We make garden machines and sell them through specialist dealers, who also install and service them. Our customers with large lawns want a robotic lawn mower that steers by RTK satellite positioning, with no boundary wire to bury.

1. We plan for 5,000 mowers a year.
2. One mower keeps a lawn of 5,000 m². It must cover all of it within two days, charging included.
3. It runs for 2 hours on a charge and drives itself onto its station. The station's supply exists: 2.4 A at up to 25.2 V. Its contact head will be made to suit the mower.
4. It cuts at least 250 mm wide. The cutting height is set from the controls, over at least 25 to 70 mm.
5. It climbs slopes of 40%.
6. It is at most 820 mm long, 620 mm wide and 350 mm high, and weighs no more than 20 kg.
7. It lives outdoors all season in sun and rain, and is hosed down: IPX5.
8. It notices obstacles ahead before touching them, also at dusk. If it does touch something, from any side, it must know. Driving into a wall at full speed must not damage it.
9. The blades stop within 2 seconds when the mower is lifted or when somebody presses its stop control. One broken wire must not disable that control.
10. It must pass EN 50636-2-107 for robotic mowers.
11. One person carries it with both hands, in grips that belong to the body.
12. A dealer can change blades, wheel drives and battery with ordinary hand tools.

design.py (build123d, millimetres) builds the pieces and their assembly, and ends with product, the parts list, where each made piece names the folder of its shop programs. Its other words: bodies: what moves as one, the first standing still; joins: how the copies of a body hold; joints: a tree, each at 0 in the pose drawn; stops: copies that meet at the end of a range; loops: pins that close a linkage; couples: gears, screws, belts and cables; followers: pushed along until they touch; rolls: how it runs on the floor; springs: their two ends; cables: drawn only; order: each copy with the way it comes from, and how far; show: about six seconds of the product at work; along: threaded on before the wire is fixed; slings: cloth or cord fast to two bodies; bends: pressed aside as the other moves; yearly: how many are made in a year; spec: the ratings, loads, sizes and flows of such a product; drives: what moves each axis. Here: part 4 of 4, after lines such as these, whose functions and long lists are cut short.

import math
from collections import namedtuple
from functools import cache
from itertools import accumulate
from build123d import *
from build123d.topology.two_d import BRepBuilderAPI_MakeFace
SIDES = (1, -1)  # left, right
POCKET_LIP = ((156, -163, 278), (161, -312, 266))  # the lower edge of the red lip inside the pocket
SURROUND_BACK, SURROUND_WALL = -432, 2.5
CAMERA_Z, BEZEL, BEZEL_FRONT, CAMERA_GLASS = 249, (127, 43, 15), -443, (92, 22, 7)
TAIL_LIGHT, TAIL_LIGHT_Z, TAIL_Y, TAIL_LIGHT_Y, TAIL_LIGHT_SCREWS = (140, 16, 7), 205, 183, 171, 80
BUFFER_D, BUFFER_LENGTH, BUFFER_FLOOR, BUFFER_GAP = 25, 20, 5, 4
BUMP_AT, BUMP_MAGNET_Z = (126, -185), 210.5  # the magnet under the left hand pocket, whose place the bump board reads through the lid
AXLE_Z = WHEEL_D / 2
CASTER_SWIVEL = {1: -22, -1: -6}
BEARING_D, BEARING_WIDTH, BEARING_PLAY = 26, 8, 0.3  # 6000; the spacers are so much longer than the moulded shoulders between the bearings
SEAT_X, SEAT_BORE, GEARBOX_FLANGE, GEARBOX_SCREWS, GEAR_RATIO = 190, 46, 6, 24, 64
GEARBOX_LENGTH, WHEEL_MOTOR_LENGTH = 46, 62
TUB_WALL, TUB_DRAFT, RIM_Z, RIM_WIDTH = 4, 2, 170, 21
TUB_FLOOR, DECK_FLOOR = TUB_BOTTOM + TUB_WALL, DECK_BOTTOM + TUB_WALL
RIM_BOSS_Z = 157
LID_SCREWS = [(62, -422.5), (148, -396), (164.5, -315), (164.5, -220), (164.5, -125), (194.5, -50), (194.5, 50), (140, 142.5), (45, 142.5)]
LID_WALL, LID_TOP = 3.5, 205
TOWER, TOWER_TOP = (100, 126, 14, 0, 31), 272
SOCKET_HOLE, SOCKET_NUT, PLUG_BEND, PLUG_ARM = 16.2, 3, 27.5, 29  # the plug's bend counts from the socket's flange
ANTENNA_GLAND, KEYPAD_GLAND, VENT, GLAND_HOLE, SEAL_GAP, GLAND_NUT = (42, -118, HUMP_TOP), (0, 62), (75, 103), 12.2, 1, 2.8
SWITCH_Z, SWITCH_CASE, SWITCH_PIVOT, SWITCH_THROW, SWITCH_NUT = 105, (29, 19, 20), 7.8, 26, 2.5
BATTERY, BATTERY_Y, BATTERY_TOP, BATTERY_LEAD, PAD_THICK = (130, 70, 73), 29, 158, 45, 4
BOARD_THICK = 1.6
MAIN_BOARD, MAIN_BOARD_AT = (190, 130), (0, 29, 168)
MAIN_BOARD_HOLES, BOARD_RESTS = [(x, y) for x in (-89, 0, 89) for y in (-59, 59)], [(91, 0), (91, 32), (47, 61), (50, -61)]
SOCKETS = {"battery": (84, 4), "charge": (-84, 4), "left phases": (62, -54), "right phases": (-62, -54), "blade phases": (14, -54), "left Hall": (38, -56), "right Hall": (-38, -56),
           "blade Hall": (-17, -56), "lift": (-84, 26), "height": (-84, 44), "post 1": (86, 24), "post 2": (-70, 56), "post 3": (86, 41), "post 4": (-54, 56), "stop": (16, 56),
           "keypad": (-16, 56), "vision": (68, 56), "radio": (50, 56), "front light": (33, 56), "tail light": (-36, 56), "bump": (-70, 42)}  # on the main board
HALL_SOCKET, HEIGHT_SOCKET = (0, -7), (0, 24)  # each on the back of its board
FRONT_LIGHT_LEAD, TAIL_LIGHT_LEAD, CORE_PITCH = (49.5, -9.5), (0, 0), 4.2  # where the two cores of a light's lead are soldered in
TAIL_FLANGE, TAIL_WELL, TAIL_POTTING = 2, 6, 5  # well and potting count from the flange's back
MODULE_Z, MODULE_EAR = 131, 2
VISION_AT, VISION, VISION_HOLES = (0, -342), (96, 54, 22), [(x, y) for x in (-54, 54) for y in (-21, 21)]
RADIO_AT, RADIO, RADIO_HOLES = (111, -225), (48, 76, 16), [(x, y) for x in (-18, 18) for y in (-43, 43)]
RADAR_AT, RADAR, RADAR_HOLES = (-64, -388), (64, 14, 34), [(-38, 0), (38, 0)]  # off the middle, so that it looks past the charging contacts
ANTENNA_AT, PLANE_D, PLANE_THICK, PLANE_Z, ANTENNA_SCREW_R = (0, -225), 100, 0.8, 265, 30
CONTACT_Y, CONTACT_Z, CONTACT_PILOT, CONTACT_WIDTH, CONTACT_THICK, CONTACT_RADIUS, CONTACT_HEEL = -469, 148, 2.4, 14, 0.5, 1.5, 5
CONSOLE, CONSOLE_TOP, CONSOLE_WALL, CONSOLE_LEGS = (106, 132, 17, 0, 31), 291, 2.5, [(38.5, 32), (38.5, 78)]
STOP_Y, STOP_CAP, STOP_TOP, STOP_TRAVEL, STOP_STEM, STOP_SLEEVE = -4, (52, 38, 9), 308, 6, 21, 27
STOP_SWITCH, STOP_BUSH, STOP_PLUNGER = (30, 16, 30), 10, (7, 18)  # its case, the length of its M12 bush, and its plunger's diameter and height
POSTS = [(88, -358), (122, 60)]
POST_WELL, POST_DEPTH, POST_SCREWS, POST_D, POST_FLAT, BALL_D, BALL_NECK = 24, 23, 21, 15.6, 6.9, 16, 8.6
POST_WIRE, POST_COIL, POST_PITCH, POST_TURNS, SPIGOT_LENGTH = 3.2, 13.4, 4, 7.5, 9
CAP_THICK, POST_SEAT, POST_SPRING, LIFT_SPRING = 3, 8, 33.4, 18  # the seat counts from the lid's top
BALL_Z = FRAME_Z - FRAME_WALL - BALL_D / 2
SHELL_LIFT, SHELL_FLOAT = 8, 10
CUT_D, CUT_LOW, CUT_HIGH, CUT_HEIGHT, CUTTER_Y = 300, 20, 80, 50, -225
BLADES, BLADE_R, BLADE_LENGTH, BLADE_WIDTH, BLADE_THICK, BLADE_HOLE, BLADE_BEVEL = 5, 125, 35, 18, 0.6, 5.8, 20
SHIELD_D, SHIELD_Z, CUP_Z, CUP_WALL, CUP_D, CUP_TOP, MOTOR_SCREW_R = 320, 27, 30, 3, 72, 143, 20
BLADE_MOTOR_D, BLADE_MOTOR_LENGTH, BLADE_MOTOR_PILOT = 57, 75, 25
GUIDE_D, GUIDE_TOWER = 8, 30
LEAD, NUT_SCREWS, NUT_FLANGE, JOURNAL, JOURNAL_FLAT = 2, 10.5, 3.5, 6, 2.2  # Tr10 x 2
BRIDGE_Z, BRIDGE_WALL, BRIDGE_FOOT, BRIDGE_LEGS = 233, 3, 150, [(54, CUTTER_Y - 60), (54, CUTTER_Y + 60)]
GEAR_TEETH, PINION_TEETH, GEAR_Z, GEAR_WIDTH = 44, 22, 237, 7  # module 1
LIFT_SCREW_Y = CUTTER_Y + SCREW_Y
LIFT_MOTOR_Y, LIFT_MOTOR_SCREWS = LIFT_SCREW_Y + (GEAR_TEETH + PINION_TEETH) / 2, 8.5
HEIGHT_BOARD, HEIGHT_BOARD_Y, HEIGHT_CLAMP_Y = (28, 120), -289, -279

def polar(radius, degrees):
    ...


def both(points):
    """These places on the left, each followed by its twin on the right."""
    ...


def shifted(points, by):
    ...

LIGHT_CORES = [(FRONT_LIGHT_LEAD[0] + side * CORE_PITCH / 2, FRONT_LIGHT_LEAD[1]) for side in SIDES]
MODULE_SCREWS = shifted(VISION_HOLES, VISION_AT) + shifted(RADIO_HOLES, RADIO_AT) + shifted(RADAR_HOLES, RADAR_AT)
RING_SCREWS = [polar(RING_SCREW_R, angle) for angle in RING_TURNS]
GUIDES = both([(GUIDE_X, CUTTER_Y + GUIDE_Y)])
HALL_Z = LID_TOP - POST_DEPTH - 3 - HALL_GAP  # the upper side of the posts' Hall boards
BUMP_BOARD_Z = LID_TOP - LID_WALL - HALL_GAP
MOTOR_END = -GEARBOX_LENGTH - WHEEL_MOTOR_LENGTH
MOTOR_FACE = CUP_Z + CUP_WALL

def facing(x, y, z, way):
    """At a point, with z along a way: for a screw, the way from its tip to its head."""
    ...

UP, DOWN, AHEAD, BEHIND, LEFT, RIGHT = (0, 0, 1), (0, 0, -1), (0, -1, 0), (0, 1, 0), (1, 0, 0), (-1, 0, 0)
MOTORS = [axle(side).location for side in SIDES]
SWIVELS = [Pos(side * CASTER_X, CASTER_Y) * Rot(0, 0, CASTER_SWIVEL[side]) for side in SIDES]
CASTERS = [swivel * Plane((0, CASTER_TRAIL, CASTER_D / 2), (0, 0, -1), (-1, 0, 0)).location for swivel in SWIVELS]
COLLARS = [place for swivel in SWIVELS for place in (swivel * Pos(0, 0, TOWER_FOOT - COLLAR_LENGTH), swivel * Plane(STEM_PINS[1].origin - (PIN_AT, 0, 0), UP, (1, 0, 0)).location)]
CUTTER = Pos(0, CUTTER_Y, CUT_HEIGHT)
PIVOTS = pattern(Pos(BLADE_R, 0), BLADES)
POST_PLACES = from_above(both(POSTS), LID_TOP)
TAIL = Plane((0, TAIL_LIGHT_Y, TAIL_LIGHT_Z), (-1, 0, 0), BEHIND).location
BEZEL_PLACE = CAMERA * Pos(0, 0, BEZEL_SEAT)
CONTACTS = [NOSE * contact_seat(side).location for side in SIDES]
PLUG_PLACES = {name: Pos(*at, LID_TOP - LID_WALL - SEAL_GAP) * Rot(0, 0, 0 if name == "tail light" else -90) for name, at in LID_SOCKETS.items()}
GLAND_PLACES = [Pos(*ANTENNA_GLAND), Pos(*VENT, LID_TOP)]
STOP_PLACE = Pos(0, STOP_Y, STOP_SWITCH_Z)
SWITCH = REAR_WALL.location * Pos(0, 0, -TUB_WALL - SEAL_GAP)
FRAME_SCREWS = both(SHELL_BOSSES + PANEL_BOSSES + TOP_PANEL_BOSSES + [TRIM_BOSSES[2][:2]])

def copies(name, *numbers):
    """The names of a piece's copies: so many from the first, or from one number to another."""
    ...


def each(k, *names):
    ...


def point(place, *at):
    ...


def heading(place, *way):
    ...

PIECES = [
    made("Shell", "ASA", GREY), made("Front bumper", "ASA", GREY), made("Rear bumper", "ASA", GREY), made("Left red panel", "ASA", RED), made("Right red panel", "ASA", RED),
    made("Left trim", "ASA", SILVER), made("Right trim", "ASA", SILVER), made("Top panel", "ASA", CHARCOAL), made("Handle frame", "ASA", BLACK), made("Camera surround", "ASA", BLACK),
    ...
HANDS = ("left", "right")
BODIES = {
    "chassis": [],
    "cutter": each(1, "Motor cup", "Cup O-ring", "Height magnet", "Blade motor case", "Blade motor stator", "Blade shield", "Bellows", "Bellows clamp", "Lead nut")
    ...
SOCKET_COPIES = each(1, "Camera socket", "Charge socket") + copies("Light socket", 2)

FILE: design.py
JOINS = [
    *(["Motor cup-1", bush, "press"] for bush in copies("Guide bush", 4)), ["Motor cup-1", "Height magnet-1", "glue"], ["Tub-1", "Screw bush-1", "press"], ["Lift bridge-1", "Screw bush-2", "press"],
    *(["Blade disc-1", insert, "press"] for insert in copies("Blade insert", BLADES)),  # knurled, and melted in hot
    ["Lift motor shaft-1", "Lift pinion-1", "press"], ["Lead screw-1", "Gear clip-1", "snap"],
    ["Battery case-1", "Battery cells-1", "glue"], ["Bellows clamp-1", "Bellows-1", "clamp"],
    ["Handle frame-1", "Bump magnet-1", "glue"], ["Console-1", "Keypad-1", "glue"], ["Camera bezel-1", "Camera window-1", "glue"],  # the glass lies in silicone
    ["Tail lens-1", "Tail light potting-1", "glue"], ["Tail light board-1", "Tail light potting-1", "glue"],
    *([*each(k, a, b), how] for k in range(1, 5) for a, b, how in (("Plunger", "Plunger magnet", "glue"), ("Post cap", "Post boot", "press"), ("Stem collar", "Spring pin", "press"))),
    *([*each(k, end, "Post spring"), "press"] for k in range(1, 5) for end in ("Plunger", "Ball top")),  # screwed on: the thread carries, and the coil's grip only keeps it from turning
]


def hinge(name, on, moves, place, **more):
    return {"name": name, "type": "hinge", "on": on, "moves": moves, "at": point(place), "axis": heading(place), **more}


POST_BEND = POST_SEAT + POST_SPRING / 2
POST_TILT = [side * round(math.degrees(math.asin(SHELL_FLOAT / (BALL_Z - LID_TOP - POST_BEND)))) for side in (-1, 1)]
POST_FREE = int(math.degrees(math.asin(BUFFER_GAP / (BALL_Z - LID_TOP - POST_BEND))))
JOINTS = [
    {"name": "cutting height", "type": "slide", "on": "chassis", "moves": "cutter", "at": [*GUIDES[0], CUT_HEIGHT + CUP_TOP - GUIDE_TOWER / 2], "axis": UP, "range": [CUT_LOW - CUT_HEIGHT, CUT_HIGH - CUT_HEIGHT]},
    hinge("blade disc", "cutter", "disc", CUTTER * Pos(0, 0, MOTOR_FACE)), *(hinge(f"blade {k}", "disc", f"blade {k}", CUTTER * pivot) for k, pivot in enumerate(PIVOTS, 1)),
    hinge("lift screw", "chassis", "lift screw", Pos(0, LIFT_SCREW_Y, BRIDGE_Z)), hinge("lift pinion", "chassis", "lift pinion", Pos(0, LIFT_MOTOR_Y, BRIDGE_Z)),
    {"name": "shell lift", "type": "slide", "on": "chassis", "moves": "plungers", "at": point(POST_PLACES[0]), "axis": UP, "range": [0, SHELL_LIFT]},  # each plunger can also rise alone
    *(hinge(f"post {k}", "plungers", f"post {k}", facing(*point(post, 0, 0, POST_BEND), LEFT), range=POST_TILT, flexes=f"Post spring-{k}") for k, post in enumerate(POST_PLACES, 1)),
    {"name": "shell float", "type": "ball", "on": "post 1", "moves": "shell", "at": [*POSTS[0], BALL_Z], "axis": UP, "range": {"tilt": POST_TILT, "lean": POST_TILT, "turn": [0, 0]}},
    {"name": "stop button", "type": "slide", "on": "chassis", "moves": "stop button", "at": [0, STOP_Y, TOWER_TOP + STOP_SLEEVE], "axis": UP, "range": [-STOP_TRAVEL, 0]},
    {"name": "stop switch", "type": "slide", "on": "chassis", "moves": "stop switch", "at": point(STOP_PLACE), "axis": UP, "range": [-STOP_TRAVEL, 0]},
    hinge("main switch", "chassis", "main switch", SWITCH * Pos(0, 0, SWITCH_PIVOT) * Rot(-90, 0, 0), range=[-SWITCH_THROW, 0], holds_by=["Main switch-1", "Main switch lever-1"]),
]

COUPLES = [{"follows": "lift screw", "drive": "cutting height", "ratio": -360 / LEAD, "between": ["Lead screw-1", "Lead nut-1"], "unit": True},
           {"follows": "lift pinion", "drive": "lift screw", "ratio": -GEAR_TEETH / PINION_TEETH, "between": ["Lift pinion-1", "Lift gear-1"]}]
BLADE_RPM, WHEEL_RPM = 2600, 49  # on 21.6 V
DRIVES = [{"joint": "blade disc", "by": ["Blade motor stator-1", "Blade motor rotor-1"], "rated": 0.3, "peak": 0.6, "speed": BLADE_RPM * 6},
          {"joint": "cutting height", "by": ["Lift motor-1", "Lift motor shaft-1"], "rated": 100, "peak": 200, "speed": 2.7}]


def put(what, way=UP, travel=40, **more):
    return {"put": [what] if isinstance(what, str) else what, "from": list(way), "travel": travel, **more}


def group(name, first, *steps):
    return {"group": name, "steps": [{"put": [first] if isinstance(first, str) else first}, *steps]}


def rings(k):
    return each(k, "Bearing inner ring", "Bearing outer ring")


RUNNING_GEAR = []
for k, (hand, side) in enumerate(zip(HANDS, SIDES), 1):
    pair, out, inward, outward = (2 * k - 1, 2 * k), (side, 0, 0), heading(CASTERS[k - 1], *DOWN), heading(CASTERS[k - 1])
    BODIES |= {f"{hand} wheel": each(k, "Gearbox output", "Drive wheel", "Tyre", "Wheel cover", "Wheel washer", "Wheel screw, thread lock", "Hub cap") + copies("Cover screw", 4 * k - 3, 4 * k),
               f"{hand} rotor": each(k, "Wheel motor rotor"),
               f"{hand} stem": each(k, "Caster stem", "Stem spacer", "Axle spacer") + [copy for name in ("Stem collar", "Spring pin", "Stem nut", "Bearing inner ring") for copy in copies(name, *pair)]
               + copies("Bearing inner ring", 2 * k + 3, 2 * k + 4),
               f"{hand} caster": copies("Caster half", *pair) + copies("Caster screw", 4 * k - 3, 4 * k) + copies("Bearing outer ring", 2 * k + 3, 2 * k + 4)}
    JOINS += [[f"Drive wheel-{k}", f"Tyre-{k}", "overmould"], [f"Wheel cover-{k}", f"Hub cap-{k}", "snap"], *(["Tub-1", f"Bearing outer ring-{n}", "press"] for n in pair),
              *([f"Caster half-{n}", f"Bearing outer ring-{n + 4}", "press"] for n in pair)]
    JOINTS += [{**hinge(f"{hand} wheel", "chassis", f"{hand} wheel", MOTORS[k - 1] * Pos(0, 0, 12)), "axis": [1, 0, 0]},
               {**hinge(f"{hand} rotor", "chassis", f"{hand} rotor", MOTORS[k - 1] * Pos(0, 0, -GEARBOX_LENGTH)), "axis": [1, 0, 0]},
               hinge(f"{hand} swivel", "chassis", f"{hand} stem", SWIVELS[k - 1] * Pos(0, 0, RIM_Z - BEARING_WIDTH)), hinge(f"{hand} caster", f"{hand} stem", f"{hand} caster", CASTERS[k - 1])]
    COUPLES += [{"follows": f"{hand} rotor", "drive": f"{hand} wheel", "ratio": GEAR_RATIO, "between": each(k, "Wheel motor rotor", "Gearbox output"), "unit": True}]
    DRIVES += [{"joint": f"{hand} wheel", "by": each(k, "Wheel motor stator", "Wheel motor rotor"), "rated": 5.5, "peak": 9, "speed": WHEEL_RPM * 6}]
    RUNNING_GEAR += [
        group(f"{hand} gear motor", each(k, "Gearbox housing", "Gearbox output", "Gearbox lip seal", "Wheel motor case", "Wheel motor stator", "Wheel motor rotor")
              + copies("Gearbox bearing", *pair) + copies("Wheel motor bearing", *pair), put(f"Flange O-ring-{k}", (-side, 0, 0), 120)),
        put(f"@{hand} gear motor", out, 125), put(copies("Gearbox screw", 4 * k - 3, 4 * k), out),
        group(f"{hand} caster wheel", f"Caster half-{pair[1]}", put(f"Caster half-{pair[0]}", outward), put(copies("Caster screw", 4 * k - 3, 4 * k - 2), outward), put(copies("Caster screw", 4 * k - 1, 4 * k), inward),
              put(rings(2 * k + 4), inward), put(f"Axle spacer-{k}", outward), put(rings(2 * k + 3), outward)),
        group(f"{hand} caster", f"Caster stem-{k}", put(f"Stem collar-{pair[0]}", UP, 70), put(f"Spring pin-{pair[0]}", heading(COLLARS[2 * k - 2], 1, 0, 0), 20),
              put(f"Stem collar-{pair[1]}", outward, 50), put(f"Spring pin-{pair[1]}", UP, 20), put(f"@{hand} caster wheel", outward, 60), put(f"Stem nut-{pair[1]}", outward)),
        put(rings(pair[0]), DOWN), put(f"Stem spacer-{k}"), put(rings(pair[1])), put(f"@{hand} caster", DOWN, 70), put(f"Stem nut-{pair[0]}"),
        group(f"{hand} wheel", f"Drive wheel-{k}", put(f"Tyre-{k}", out), put(f"Wheel cover-{k}", out), put(copies("Cover screw", 4 * k - 3, 4 * k), (-side, 0, 0), 45)),
        put(f"@{hand} wheel", out, 50), put(f"Wheel washer-{k}", out), put(f"Wheel screw, thread lock-{k}", out), put(f"Hub cap-{k}", out)]

ORDER = [
    {"put": ["Tub-1"]}, group("switch", each(1, "Main switch", "Main switch lever"), put("Sealing ring-4", heading(SWITCH))), {"put": ["@switch"], "path": [heading(SWITCH, 0, 0, -24), [0, 0, 90]]}, put("Switch nut-1", heading(SWITCH)),
    *RUNNING_GEAR, put("Screw bush-1"), put(copies("Guide rod", 2), UP, 60),
    group("cup", "Motor cup-1", put(copies("Guide bush", 2)), put(copies("Guide bush", 3, 4), DOWN, 100), put("Height magnet-1"), put("Cup O-ring-1", UP, 125),
          put(each(1, "Lead nut", "Lead screw"), UP, 80), put(copies("Lead nut screw", 2))),
    put("Bellows-1", UP, 110), put("Bellows ring-1"), put(copies("Ring screw", len(RING_SCREWS))), put("@cup", UP, 160), put("Bellows clamp-1", DOWN),
    put(each(1, "Blade motor case", "Blade motor stator", "Blade motor rotor", "Blade motor key") + copies("Blade motor bearing", 2), UP, 180), put("Blade shield-1", DOWN), put(copies("Blade motor screw, thread lock", 4), DOWN),
    group("bridge", "Lift bridge-1", put("Screw bush-2", DOWN, 90), put(each(1, "Lift motor", "Lift motor shaft"), DOWN, 95), put(copies("Lift motor screw, thread lock", 2)), put("Lift pinion-1")),
    put("@bridge", UP, 105), put(copies("Bridge screw", 4), UP, 110), put("Lift gear-1"), put("Gear clip-1", (-1, 0, 0), 90),
    put("Height board-1", UP, 130), put("Board clamp-1"), put("Board clamp screw-1"),
    put(each(1, "Vision computer", "Radio module", "Radar"), UP, 120), put(copies("Module screw", len(MODULE_SCREWS)), UP, 130),
    group("nose", "Contact nose-1", *(put(f"{name}-{k}", heading(seat)) for k, seat in enumerate(CONTACTS, 1) for name in ("Charging contact", "Contact screw"))),
    put("@nose", DOWN, 60), put(copies("Nose screw", 2), DOWN, 60),
    put("Battery pad-1", UP, 100), put(each(1, "Battery case", "Battery cells"), UP, 100), put("Battery clamp-1", UP, 80), put(copies("Battery clamp screw", 4), UP, 80),
    put("Main board-1"), put(copies("Main board screw", len(MAIN_BOARD_HOLES))), put("Rim gasket-1"),
    group("stop switch", each(1, "Stop switch", "Stop switch plunger"), put("Sealing ring-3")), group("keypad gland", "Keypad gland-1", put("Socket ring-5")),
    *(group(f"socket {k}", socket, put(f"Socket ring-{k}")) for k, socket in enumerate(SOCKET_COPIES, 1)),
    *(group(f"post {k}", f"Plunger-{k}", put(f"Plunger magnet-{k}", DOWN), put(f"Lift spring-{k}")) for k in range(1, 5)),
    *(group(f"cap {k}", f"Post cap-{k}", put(f"Cap O-ring-{k}", DOWN)) for k in range(1, 5)),
    group("lid", "Lid-1", put(copies("Sealing ring", 2)), put(each(1, "Cable gland", "Vent")), put(copies("Gland nut", 2), DOWN, 100),
          *(put(f"@{part}", DOWN, 130) for part in ("socket 1", "socket 2", "socket 3", "socket 4", "keypad gland", "stop switch")), put(copies("Socket nut", 5)), put("Switch nut-2"),
          put(copies("Hall board", 4) + ["Bump board-1"], DOWN, 110), put(copies("Hall board screw", 10), DOWN, 110), put("Ground plane-1"), put("RTK antenna-1"), put(copies("Antenna screw", 3)),
          put("Stop spring-1"), put("Stop button-1"), put("Console-1"), put(copies("Console screw", 4)), put("Keypad-1"),
          *(put(f"@{what} {k}") for what in ("post", "cap") for k in range(1, 5)), put(copies("Cap screw", 8)),
          *(put(f"{name}-{k}", UP, 12, lead=POST_PITCH, at=point(post)) for name in ("Post spring", "Ball top") for k, post in enumerate(POST_PLACES, 1)), put(copies("Post boot", 4), UP, 60)),
    put("@lid", UP, 100), put(copies("Lid screw", 2 * len(LID_SCREWS))), put("Charge plug-1"),
    group("bezel", "Camera bezel-1", put("Camera window-1", AHEAD), put("Front light board-1", BEHIND)),
    group("camera", "Camera surround-1", put("Camera gasket-1", AHEAD, 90), put("@bezel", AHEAD, 90), put(each(1, "Camera module", "Camera lenses"), BEHIND, 50), put(copies("Camera screw", 2), BEHIND)),
    group("front bumper", "Front bumper-1", put("Charge liner-1", BEHIND, 120), put(copies("Liner screw", 2), BEHIND, 120), put(copies("Buffer", 2), BEHIND, 80), put(copies("Buffer screw", 2), BEHIND, 80)),
    group("tail light", "Tail lens-1", put("Tail light board-1", AHEAD), {"put": ["Tail light potting-1"], "in_place": "poured"}),
    group("rear bumper", "Rear bumper-1", put("@tail light", AHEAD, 180), put(copies("Tail light screw", 2), AHEAD, 180), put(copies("Buffer", 3, 4), AHEAD, 180), put(copies("Buffer screw", 3, 4), AHEAD, 180)),
    group("frame", "Handle frame-1", put(copies("Snap bowl", 4), DOWN, 60), put(copies("Bowl screw", 8), DOWN, 60), put("Bump magnet-1", DOWN)),
    group("shell", "Shell-1", put("@camera", AHEAD, 120), put(copies("Surround screw", 2), DOWN, 240), put("@frame", DOWN, 260), put(each(1, "Left trim", "Right trim", "Top panel"), UP, 110),
          put(each(1, "Left red panel", "Right red panel"), UP, 110), put(copies("Frame screw", len(FRAME_SCREWS) + 4), DOWN, 240),
          put("@front bumper", AHEAD, 120), put(copies("Bumper screw", 6), BEHIND, 30), put("@rear bumper", BEHIND, 180), put(copies("Bumper screw", 7, 10), AHEAD, 30)),
    put(["Camera plug-1", *copies("Light plug", 2)]), put("@shell", UP, 260),  # the shell is plugged in while it hangs above the chassis
    put("Blade hub-1", DOWN), put("Hub washer-1", DOWN), put("Hub screw, thread lock-1", DOWN), group("disc", "Blade disc-1", put(copies("Blade insert", BLADES), DOWN)), put("@disc", DOWN),
    put(copies("Disc screw, thread lock", 3), DOWN), put(copies("Blade", BLADES), DOWN), put(copies("Blade screw", BLADES), DOWN),
]


def cable(d, colour, *points):
    """Each point is x, y, z on the chassis, or a body's name before these."""
    return {"d": d, "finish": f"{colour} rubber", "through": [[p[0], list(p[1:])] if len(p) == 4 else ["chassis", list(p)] for p in points]}


def plug(name, way=AHEAD):
    """The last stretch of a cable: it comes from that way under the lid, and bends down into its socket on the main board."""
    socket = Vector(*SOCKETS[name], BOARD_THICK) + MAIN_BOARD_AT
    return [tuple(socket + Vector(way) * out + (0, 0, up)) for out, up in ((16, 25), (5, 21), (0, 10), (0, 1))]


def at_plug(name):
    """The last stretch of a lead outside, into its plug on the lid."""
    return [tuple(point(PLUG_PLACES[name], PLUG_ARM + out, 0, PLUG_BEND)) for out in (16, -1)]


def under_socket(name):
    """Down from the back of a socket in the lid."""
    return [tuple(point(PLUG_PLACES[name], 0, 0, -down)) for down in (12, 20)]


def slack(x, y, radius, start, degrees, top, foot):
    """A service loop that winds down about x, y."""
    steps = abs(degrees) // 45
    return [(*shifted([polar(radius, start + degrees * k / steps)], (x, y))[0], top + (foot - top) * k / steps) for k in range(steps + 1)]


def lane(x, z, start=-290):
    """Along one side of the cutting unit and under the lid's rear rib."""
    return (x, start, z), (x, (start - 70) / 2, z), (x, -70, z + 8)


def coiled(start):
    """From the blade motor up through the bridge, with a turn of slack for the lift."""
    foot = CUT_HEIGHT + MOTOR_FACE + BLADE_MOTOR_LENGTH
    turn = [(*shifted([polar(19, start + 60 * k)], (0, CUTTER_Y))[0], foot + 16 + 10 * k) for k in range(7)]
    x, y = shifted([polar(19, start - 35)], (0, CUTTER_Y))[0]
    return ("cutter", x, y, foot), ("cutter", *turn[0]), *turn[1:]


def under_post(k):
    """Down from the socket of a post's Hall board."""
    x, y = both(POSTS)[k - 1]
    return [(x - HALL_SOCKET[1], y, HALL_Z - BOARD_THICK - down) for down in (1, 10)]


# Rails: VM 21.6 V, 10 A when mowing uphill, from the battery through the main switch's first pole and a 15 A fuse. The station feeds it with 2.4 A up to 25.2 V through the contacts,
#        the main switch's second pole, a 5 A fuse, a diode and a MOSFET, by which the controller ends the charge, or holds it off while the pack is cold or hot.
#        5 V, 3 A from a step-down converter on VM; 3.3 V, 0.8 A from a regulator on 5 V; 12 V, 0.1 A for the gate drivers from a regulator on VM.
# Wheel motors (2.5 A, 4 A peak) and blade motor (5 A, 10 A peak): three IR2104 drivers and six 60 V MOSFETs each, on the "phases" cable; their Hall sensors take 5 V on the "Hall" cable.
# Lift motor (0.3 A, held to 0.36 A) and its encoder: a DRV8871 and 3.3 V, on the "lift" cable. Its lead screw locks itself, so there is no brake.
# Stop button: two contacts, closed to run, each on two cores of its own in the "stop" cable. Either one, or any broken core, clears a latch that only the START key sets again;
#        that stops the lift and shorts the windings of the other three motors, which brakes them.
# Post, bump and height boards, keypad: 3.3 V and inputs of the controller, each on the cable of its name. The posts tell a lift, the bump board a push on the shell from any side, the inertial sensor a tilt.
# Vision computer: VM through a 1 A fuse and a MOSFET, on "vision"; it feeds camera and radar. Radio module: 5 V through a MOSFET, on "radio"; it feeds the antenna.
# Lights: 5 V through a resettable 0.25 A fuse and a MOSFET each.
# Every lead from the lid has slack for 150 mm of lift, and the three from the shell for 270. Vision computer, radio module and stop button each have a plug of their own kind.
NOSE_LEAD, PACK_FORK, BOARD_FORK, CHARGE_FORK = (0, -452, 174), (82, 49, 130), (108, 27, 160), (-108, 27, 160)  # where the cores of a lead part
LIGHT_FORK = ("shell", FRONT_LIGHT_LEAD[0], SURROUND_BACK + 8, CAMERA_Z + FRONT_LIGHT_LEAD[1])


def to_switch(side, *points):
    """From a fork, round the battery, to the lower tab of one pole of the main switch."""
    return [*((side * x, y, z) for x, y, z in (*points, (86, 88, 116), (66, 104, 106), (40, 98, 102), (20, 84, 98), (8, 85, 97))), point(SWITCH, -9.5, side * 5.25, -SWITCH_CASE[2] - 7)]


def from_switch(side):
    """From that pole's upper tab toward the main board."""
    return [point(SWITCH, 0, side * 5.25, -SWITCH_CASE[2] - 7), *((side * x, y, z) for x, y, z in ((8, 85, 108), (20, 84, 112), (40, 99, 118), (66, 105, 124), (92, 88, 130), (103, 54, 140)))]


CABLES = [
    cable(5, "black", (BATTERY[0] / 2 - 1, BATTERY_Y + 20, BATTERY_TOP - BATTERY[2] + BATTERY_LEAD), PACK_FORK), cable(3, "black", PACK_FORK, (100, 40, 138), BOARD_FORK),
    cable(3, "red", PACK_FORK, *to_switch(1, (90, 62, 126))), cable(3, "red", *from_switch(1), BOARD_FORK), cable(5, "black", BOARD_FORK, (108, 26, 184), *plug("battery", LEFT)),
    *(cable(2, colour, point(seat, 0, side * 3.5, CONTACT_THICK + 1), (side * 18, CONTACT_Y, RIM_BOSS_Z + 1), (side * 11, CONTACT_Y + 6, RIM_BOSS_Z + 9), NOSE_LEAD)
      for side, seat, colour in zip(SIDES, CONTACTS, ("red", "black"))),
    cable(5, "black", NOSE_LEAD, (0, -436, 190), (0, -414, 216), *at_plug("charge")),
    cable(5, "black", *under_socket("charge"), (-8, -338, 167), (-30, -328, 162), (-84, -314, 164), *lane(-113, 164), (-112, -10, 168), CHARGE_FORK),
    cable(2, "red", CHARGE_FORK, *to_switch(-1, (108, 44, 138), (98, 66, 124))), cable(2, "red", *from_switch(-1), CHARGE_FORK), cable(5, "black", CHARGE_FORK, (-108, 30, 184), *plug("charge", RIGHT)),
    *(cable(d, "black", *((side * x, y, z) for x, y, z in ((SEAT_X + MOTOR_END + 1, -12, AXLE_Z + up), (76, -13, AXLE_Z + up), (71, -24, AXLE_Z + up + 1), (71, -39, AXLE_Z + up + 7), (to, -52, 152), (to, -56, 182))), *plug(f"{hand} {what}"))
      for hand, side in zip(HANDS, SIDES) for what, d, up, to in (("phases", 4, 8, 72), ("Hall", 3, 1, 56))),
    cable(4, "black", *coiled(-60), (30, -234, 245), (54, -210, 246), (70, -170, 244), (73, -145, 228), (66, -118, 196), (40, -80, 185), (20, -60, 189), *plug("blade phases")),
    cable(3, "black", *coiled(120), (-30, -212, 245), (-52, -196, 246), (-70, -165, 243), (-73, -142, 226), (-66, -118, 196), (-42, -80, 185), (-22, -62, 189), *plug("blade Hall")),
    cable(3, "black", (0, LIFT_MOTOR_Y + 10, 174), (-3, -98, 174), (-40, -72, 174), (-84, -58, 178), (-98, -30, 190), (-92, 10, 197), *plug("lift")),
    cable(4, "grey", (0, HEIGHT_BOARD_Y - BOARD_THICK - 1, DECK_FLOOR + HEIGHT_SOCKET[1]), (-2, -301, 147), (-18, -308, 154), (-70, -307, 158), *lane(-101, 158, -280), (-102, -35, 184), (-84, 5, 191), (-74, 45, 195), *plug("height", LEFT)[1:]),
    cable(4, "grey", *under_post(1), (99, -345, 157), *lane(106, 158), (106, -30, 184), (94, 10, 197), *plug("post 1")),
    cable(4, "grey", *under_post(2), (-88, -345, 156), *lane(-107, 158), (-105, -40, 180), (-78, -5, 188), (-68, 40, 196), *plug("post 2")),
    cable(4, "grey", *under_post(3), *slack(142, 78, 24, 270, 315, 152, 134), (126, 54, 144), (110, 66, 160), (105, 72, 182), *plug("post 3", LEFT)[1:]),
    cable(4, "grey", *under_post(4), *slack(-140, 78, 24, 270, -315, 152, 134), (-124, 58, 140), (-107, 72, 160), (-102, 82, 186), (-88, 80, 196), *plug("post 4", RIGHT)),
    cable(4, "grey", *((BUMP_AT[0] + HALL_SOCKET[1], BUMP_AT[1], BUMP_BOARD_Z - BOARD_THICK - down) for down in (1, 10)), (122, -172, 174), (122, -130, 170), (104, -80, 176), (60, -42, 196), (0, -10, 197), (-58, 36, 197), *plug("bump")),
    cable(4, "yellow", *(tuple(point(STOP_PLACE, 0, 0, -STOP_SWITCH[2] - down)) for down in (-1, 6)), (8, -10, 223), *slack(0, 2, 24, -45, 405, 220, 204), (20, 50, 198), *plug("stop")),
    cable(4, "grey", (*KEYPAD_GLAND, CONSOLE_TOP - 0.6), (*KEYPAD_GLAND, TOWER_TOP), (*KEYPAD_GLAND, 242), (8, 60, 230), *slack(0, 58, 26, 0, 360, 226, 208), (14, 74, 202), (-6, 83, 196), *plug("keypad")[2:]),
    cable(3, "black", (VISION[0] / 2, VISION_AT[1], 142), (64, -340, 144), (90, -318, 158), *lane(100, 164), (100, -40, 186), (76, 0, 192), (68, 45, 196), *plug("vision")),
    cable(3, "black", (RADIO_AT[0], RADIO_AT[1] + RADIO[1] / 2, 141), (111, -172, 144), *lane(112, 160, -140), (108, -42, 190), (64, -5, 197), (50, 45, 196), *plug("radio")),
    cable(3, "black", (16, ANTENNA_AT[1] + 18, 274), (28, -185, 277), (39, -148, 290), (42, -126, 293), *(tuple(point(GLAND_PLACES[0], 0, 0, up)) for up in (25, 10, -10)),
          (46, -116, 222), (56, -110, 186), *slack(45, -86, 24, -45, -360, 168, 142), (78, -124, 156), (96, -150, 178), (112, -186, 168), (122, -205, MODULE_Z + RADIO[2])),
    cable(3, "black", (RADAR_AT[0] + 20, RADAR_AT[1] + RADAR[1] / 2, 157), (-42, -373, 160), (-34, -362, 165), (-27, -351, 162), (-26, -348, MODULE_Z + VISION[2])),
    cable(4, "black", ("shell", -10, -407.5, 250), ("shell", -10, -396, 250), (-22, -385, 248), (-50, -388, 242), (-78, -408, 226), (-110, -424, 208), (-128, -434, 196), (-112, -446, 190), (-62, -442, 192), (-37, -422, 208), *at_plug("camera")),
    cable(4, "black", *under_socket("camera"), (-24, -352, 170), (0, -376, 174), *slack(30, -368, 24, 225, 405, 176, 164), (44, -380, 162), (40, -360, MODULE_Z + VISION[2])),
    *(cable(1.5, colour, ("shell", *point(BEZEL_PLACE, x, y, 0.5)), ("shell", *point(BEZEL_PLACE, x, y, -4)), LIGHT_FORK) for (x, y), colour in zip(LIGHT_CORES, ("black", "red"))),
    cable(4, "white", LIGHT_FORK, ("shell", 52, -416, 239), (66, -407, 236), (92, -412, 222), (120, -424, 206), (142, -436, 196), (126, -448, 190), (62, -442, 192), (37, -422, 208), *at_plug("front light")),
    cable(4, "white", *under_socket("front light"), (42, -338, 170), (70, -324, 168), *lane(100, 171), (92, -45, 193), (52, -5, 192), (33, 45, 196), *plug("front light")),
    cable(4, "white", ("shell", *point(TAIL, 0, 0, -TAIL_FLANGE - TAIL_POTTING + 0.5)), ("shell", 0, 152, TAIL_LIGHT_Z), (18, 141, 206), (60, 138, 210), (96, 132, 218), (108, 118, 226), (94, 105, 232), (40, 104, 230), *at_plug("tail light")),
    cable(4, "white", *under_socket("tail light"), (-72, 108, 156), (-50, 112, 142), (20, 112, 140), (36, 112, 152), (20, 112, 165), (-22, 113, 168), (-36, 113, 182), *plug("tail light", BEHIND)),
]

product = {
    "name": "Robotic lawn mower",
    "yearly": 5000,
    "pieces": {name: entry for entries in PIECES for name, entry in entries.items()},
    "bodies": BODIES, "joins": JOINS, "joints": JOINTS, "couples": COUPLES, "drives": DRIVES, "order": ORDER, "cables": CABLES,
    "stops": [{"joint": "cutting height", "at": CUT_LOW - CUT_HEIGHT, "between": ["Guide bush-3", "Tub-1"]}, {"joint": "cutting height", "at": CUT_HIGH - CUT_HEIGHT, "between": ["Guide bush-1", "Lift bridge-1"]},
              {"joint": "shell lift", "at": 0, "between": ["Plunger-1", "Lid-1"]}, {"joint": "shell lift", "at": SHELL_LIFT, "between": ["Plunger-1", "Post cap-1"]},
              {"joint": "stop button", "at": 0, "between": ["Stop button-1", "Console-1"]}, {"joint": "stop button", "at": -STOP_TRAVEL, "between": ["Stop button-1", "Lid-1"]}],
    "bends": [[buffer, "Tub-1"] for buffer in copies("Buffer", 4)],  # they end the shell's float
    "followers": [{"joint": "stop switch", "between": ["Stop switch plunger-1", "Stop button-1"], "toward": 1}],
    "springs": [{"copy": "Stop spring-1", "from": ["chassis", [0, STOP_Y, TOWER_TOP]], "to": ["stop button", [0, STOP_Y, STOP_TOP - CONSOLE_WALL]]},
                *({"copy": f"Lift spring-{k}", "from": ["plungers", point(post, 0, 0, 3 - POST_DEPTH)], "to": ["chassis", point(post, 0, 0, -2)]} for k, post in enumerate(POST_PLACES, 1)),
                *({"copy": f"Post spring-{k}", "from": ["plungers", point(post, 0, 0, POST_SEAT)], "to": [f"post {k}", point(post, 0, 0, POST_SEAT + POST_SPRING)]} for k, post in enumerate(POST_PLACES, 1))],
    "loops": [{"between": [f"post {k}", "shell"], "type": "ball", "at": [*at, BALL_Z], "axis": UP} for k, at in enumerate(both(POSTS)[1:], 2)],
    "slings": [["Bellows-1", "chassis", "cutter"], *([f"Post boot-{k}", "chassis", f"post {k}"] for k in range(1, 5))],
    "rolls": {"along": AHEAD, "wheels": [["left wheel", "Tyre-1"], ["right wheel", "Tyre-2"], ["left caster", "Caster half-1"], ["right caster", "Caster half-3"]]},
    "show": [{"move": {"cutting height": -25, "left swivel": -CASTER_SWIVEL[1], "right swivel": -CASTER_SWIVEL[-1], "blade disc": 360}, "light": True, "seconds": 1},
             {"move": {"roll": 600, "blade disc": 2520}, "seconds": 2.2, "steady": True},
             {"move": {"post 1": -POST_FREE, "blade disc": 2880}, "seconds": 0.4},
             {"move": {"roll": 200, "post 1": 0, "blade disc": 3960}, "seconds": 1.4},
             {"move": {"roll": 0, "cutting height": 25, "left swivel": 0, "right swivel": 0, "blade disc": 4680}, "seconds": 1.4}],
    "spec": {"grams": 17400, "ip": 5, "volts": 21.6, "watts": 60, "run_hours": 2, "rpm": BLADE_RPM,  # IPX5; voltage, power, running time and speed are estimates
             "loads": [{"on": "Left red panel-1", "newtons": 85, "way": UP, "at": [(a + b) / 2 for a, b in zip(*POCKET_LIP)]}]},  # carried by both pockets
}
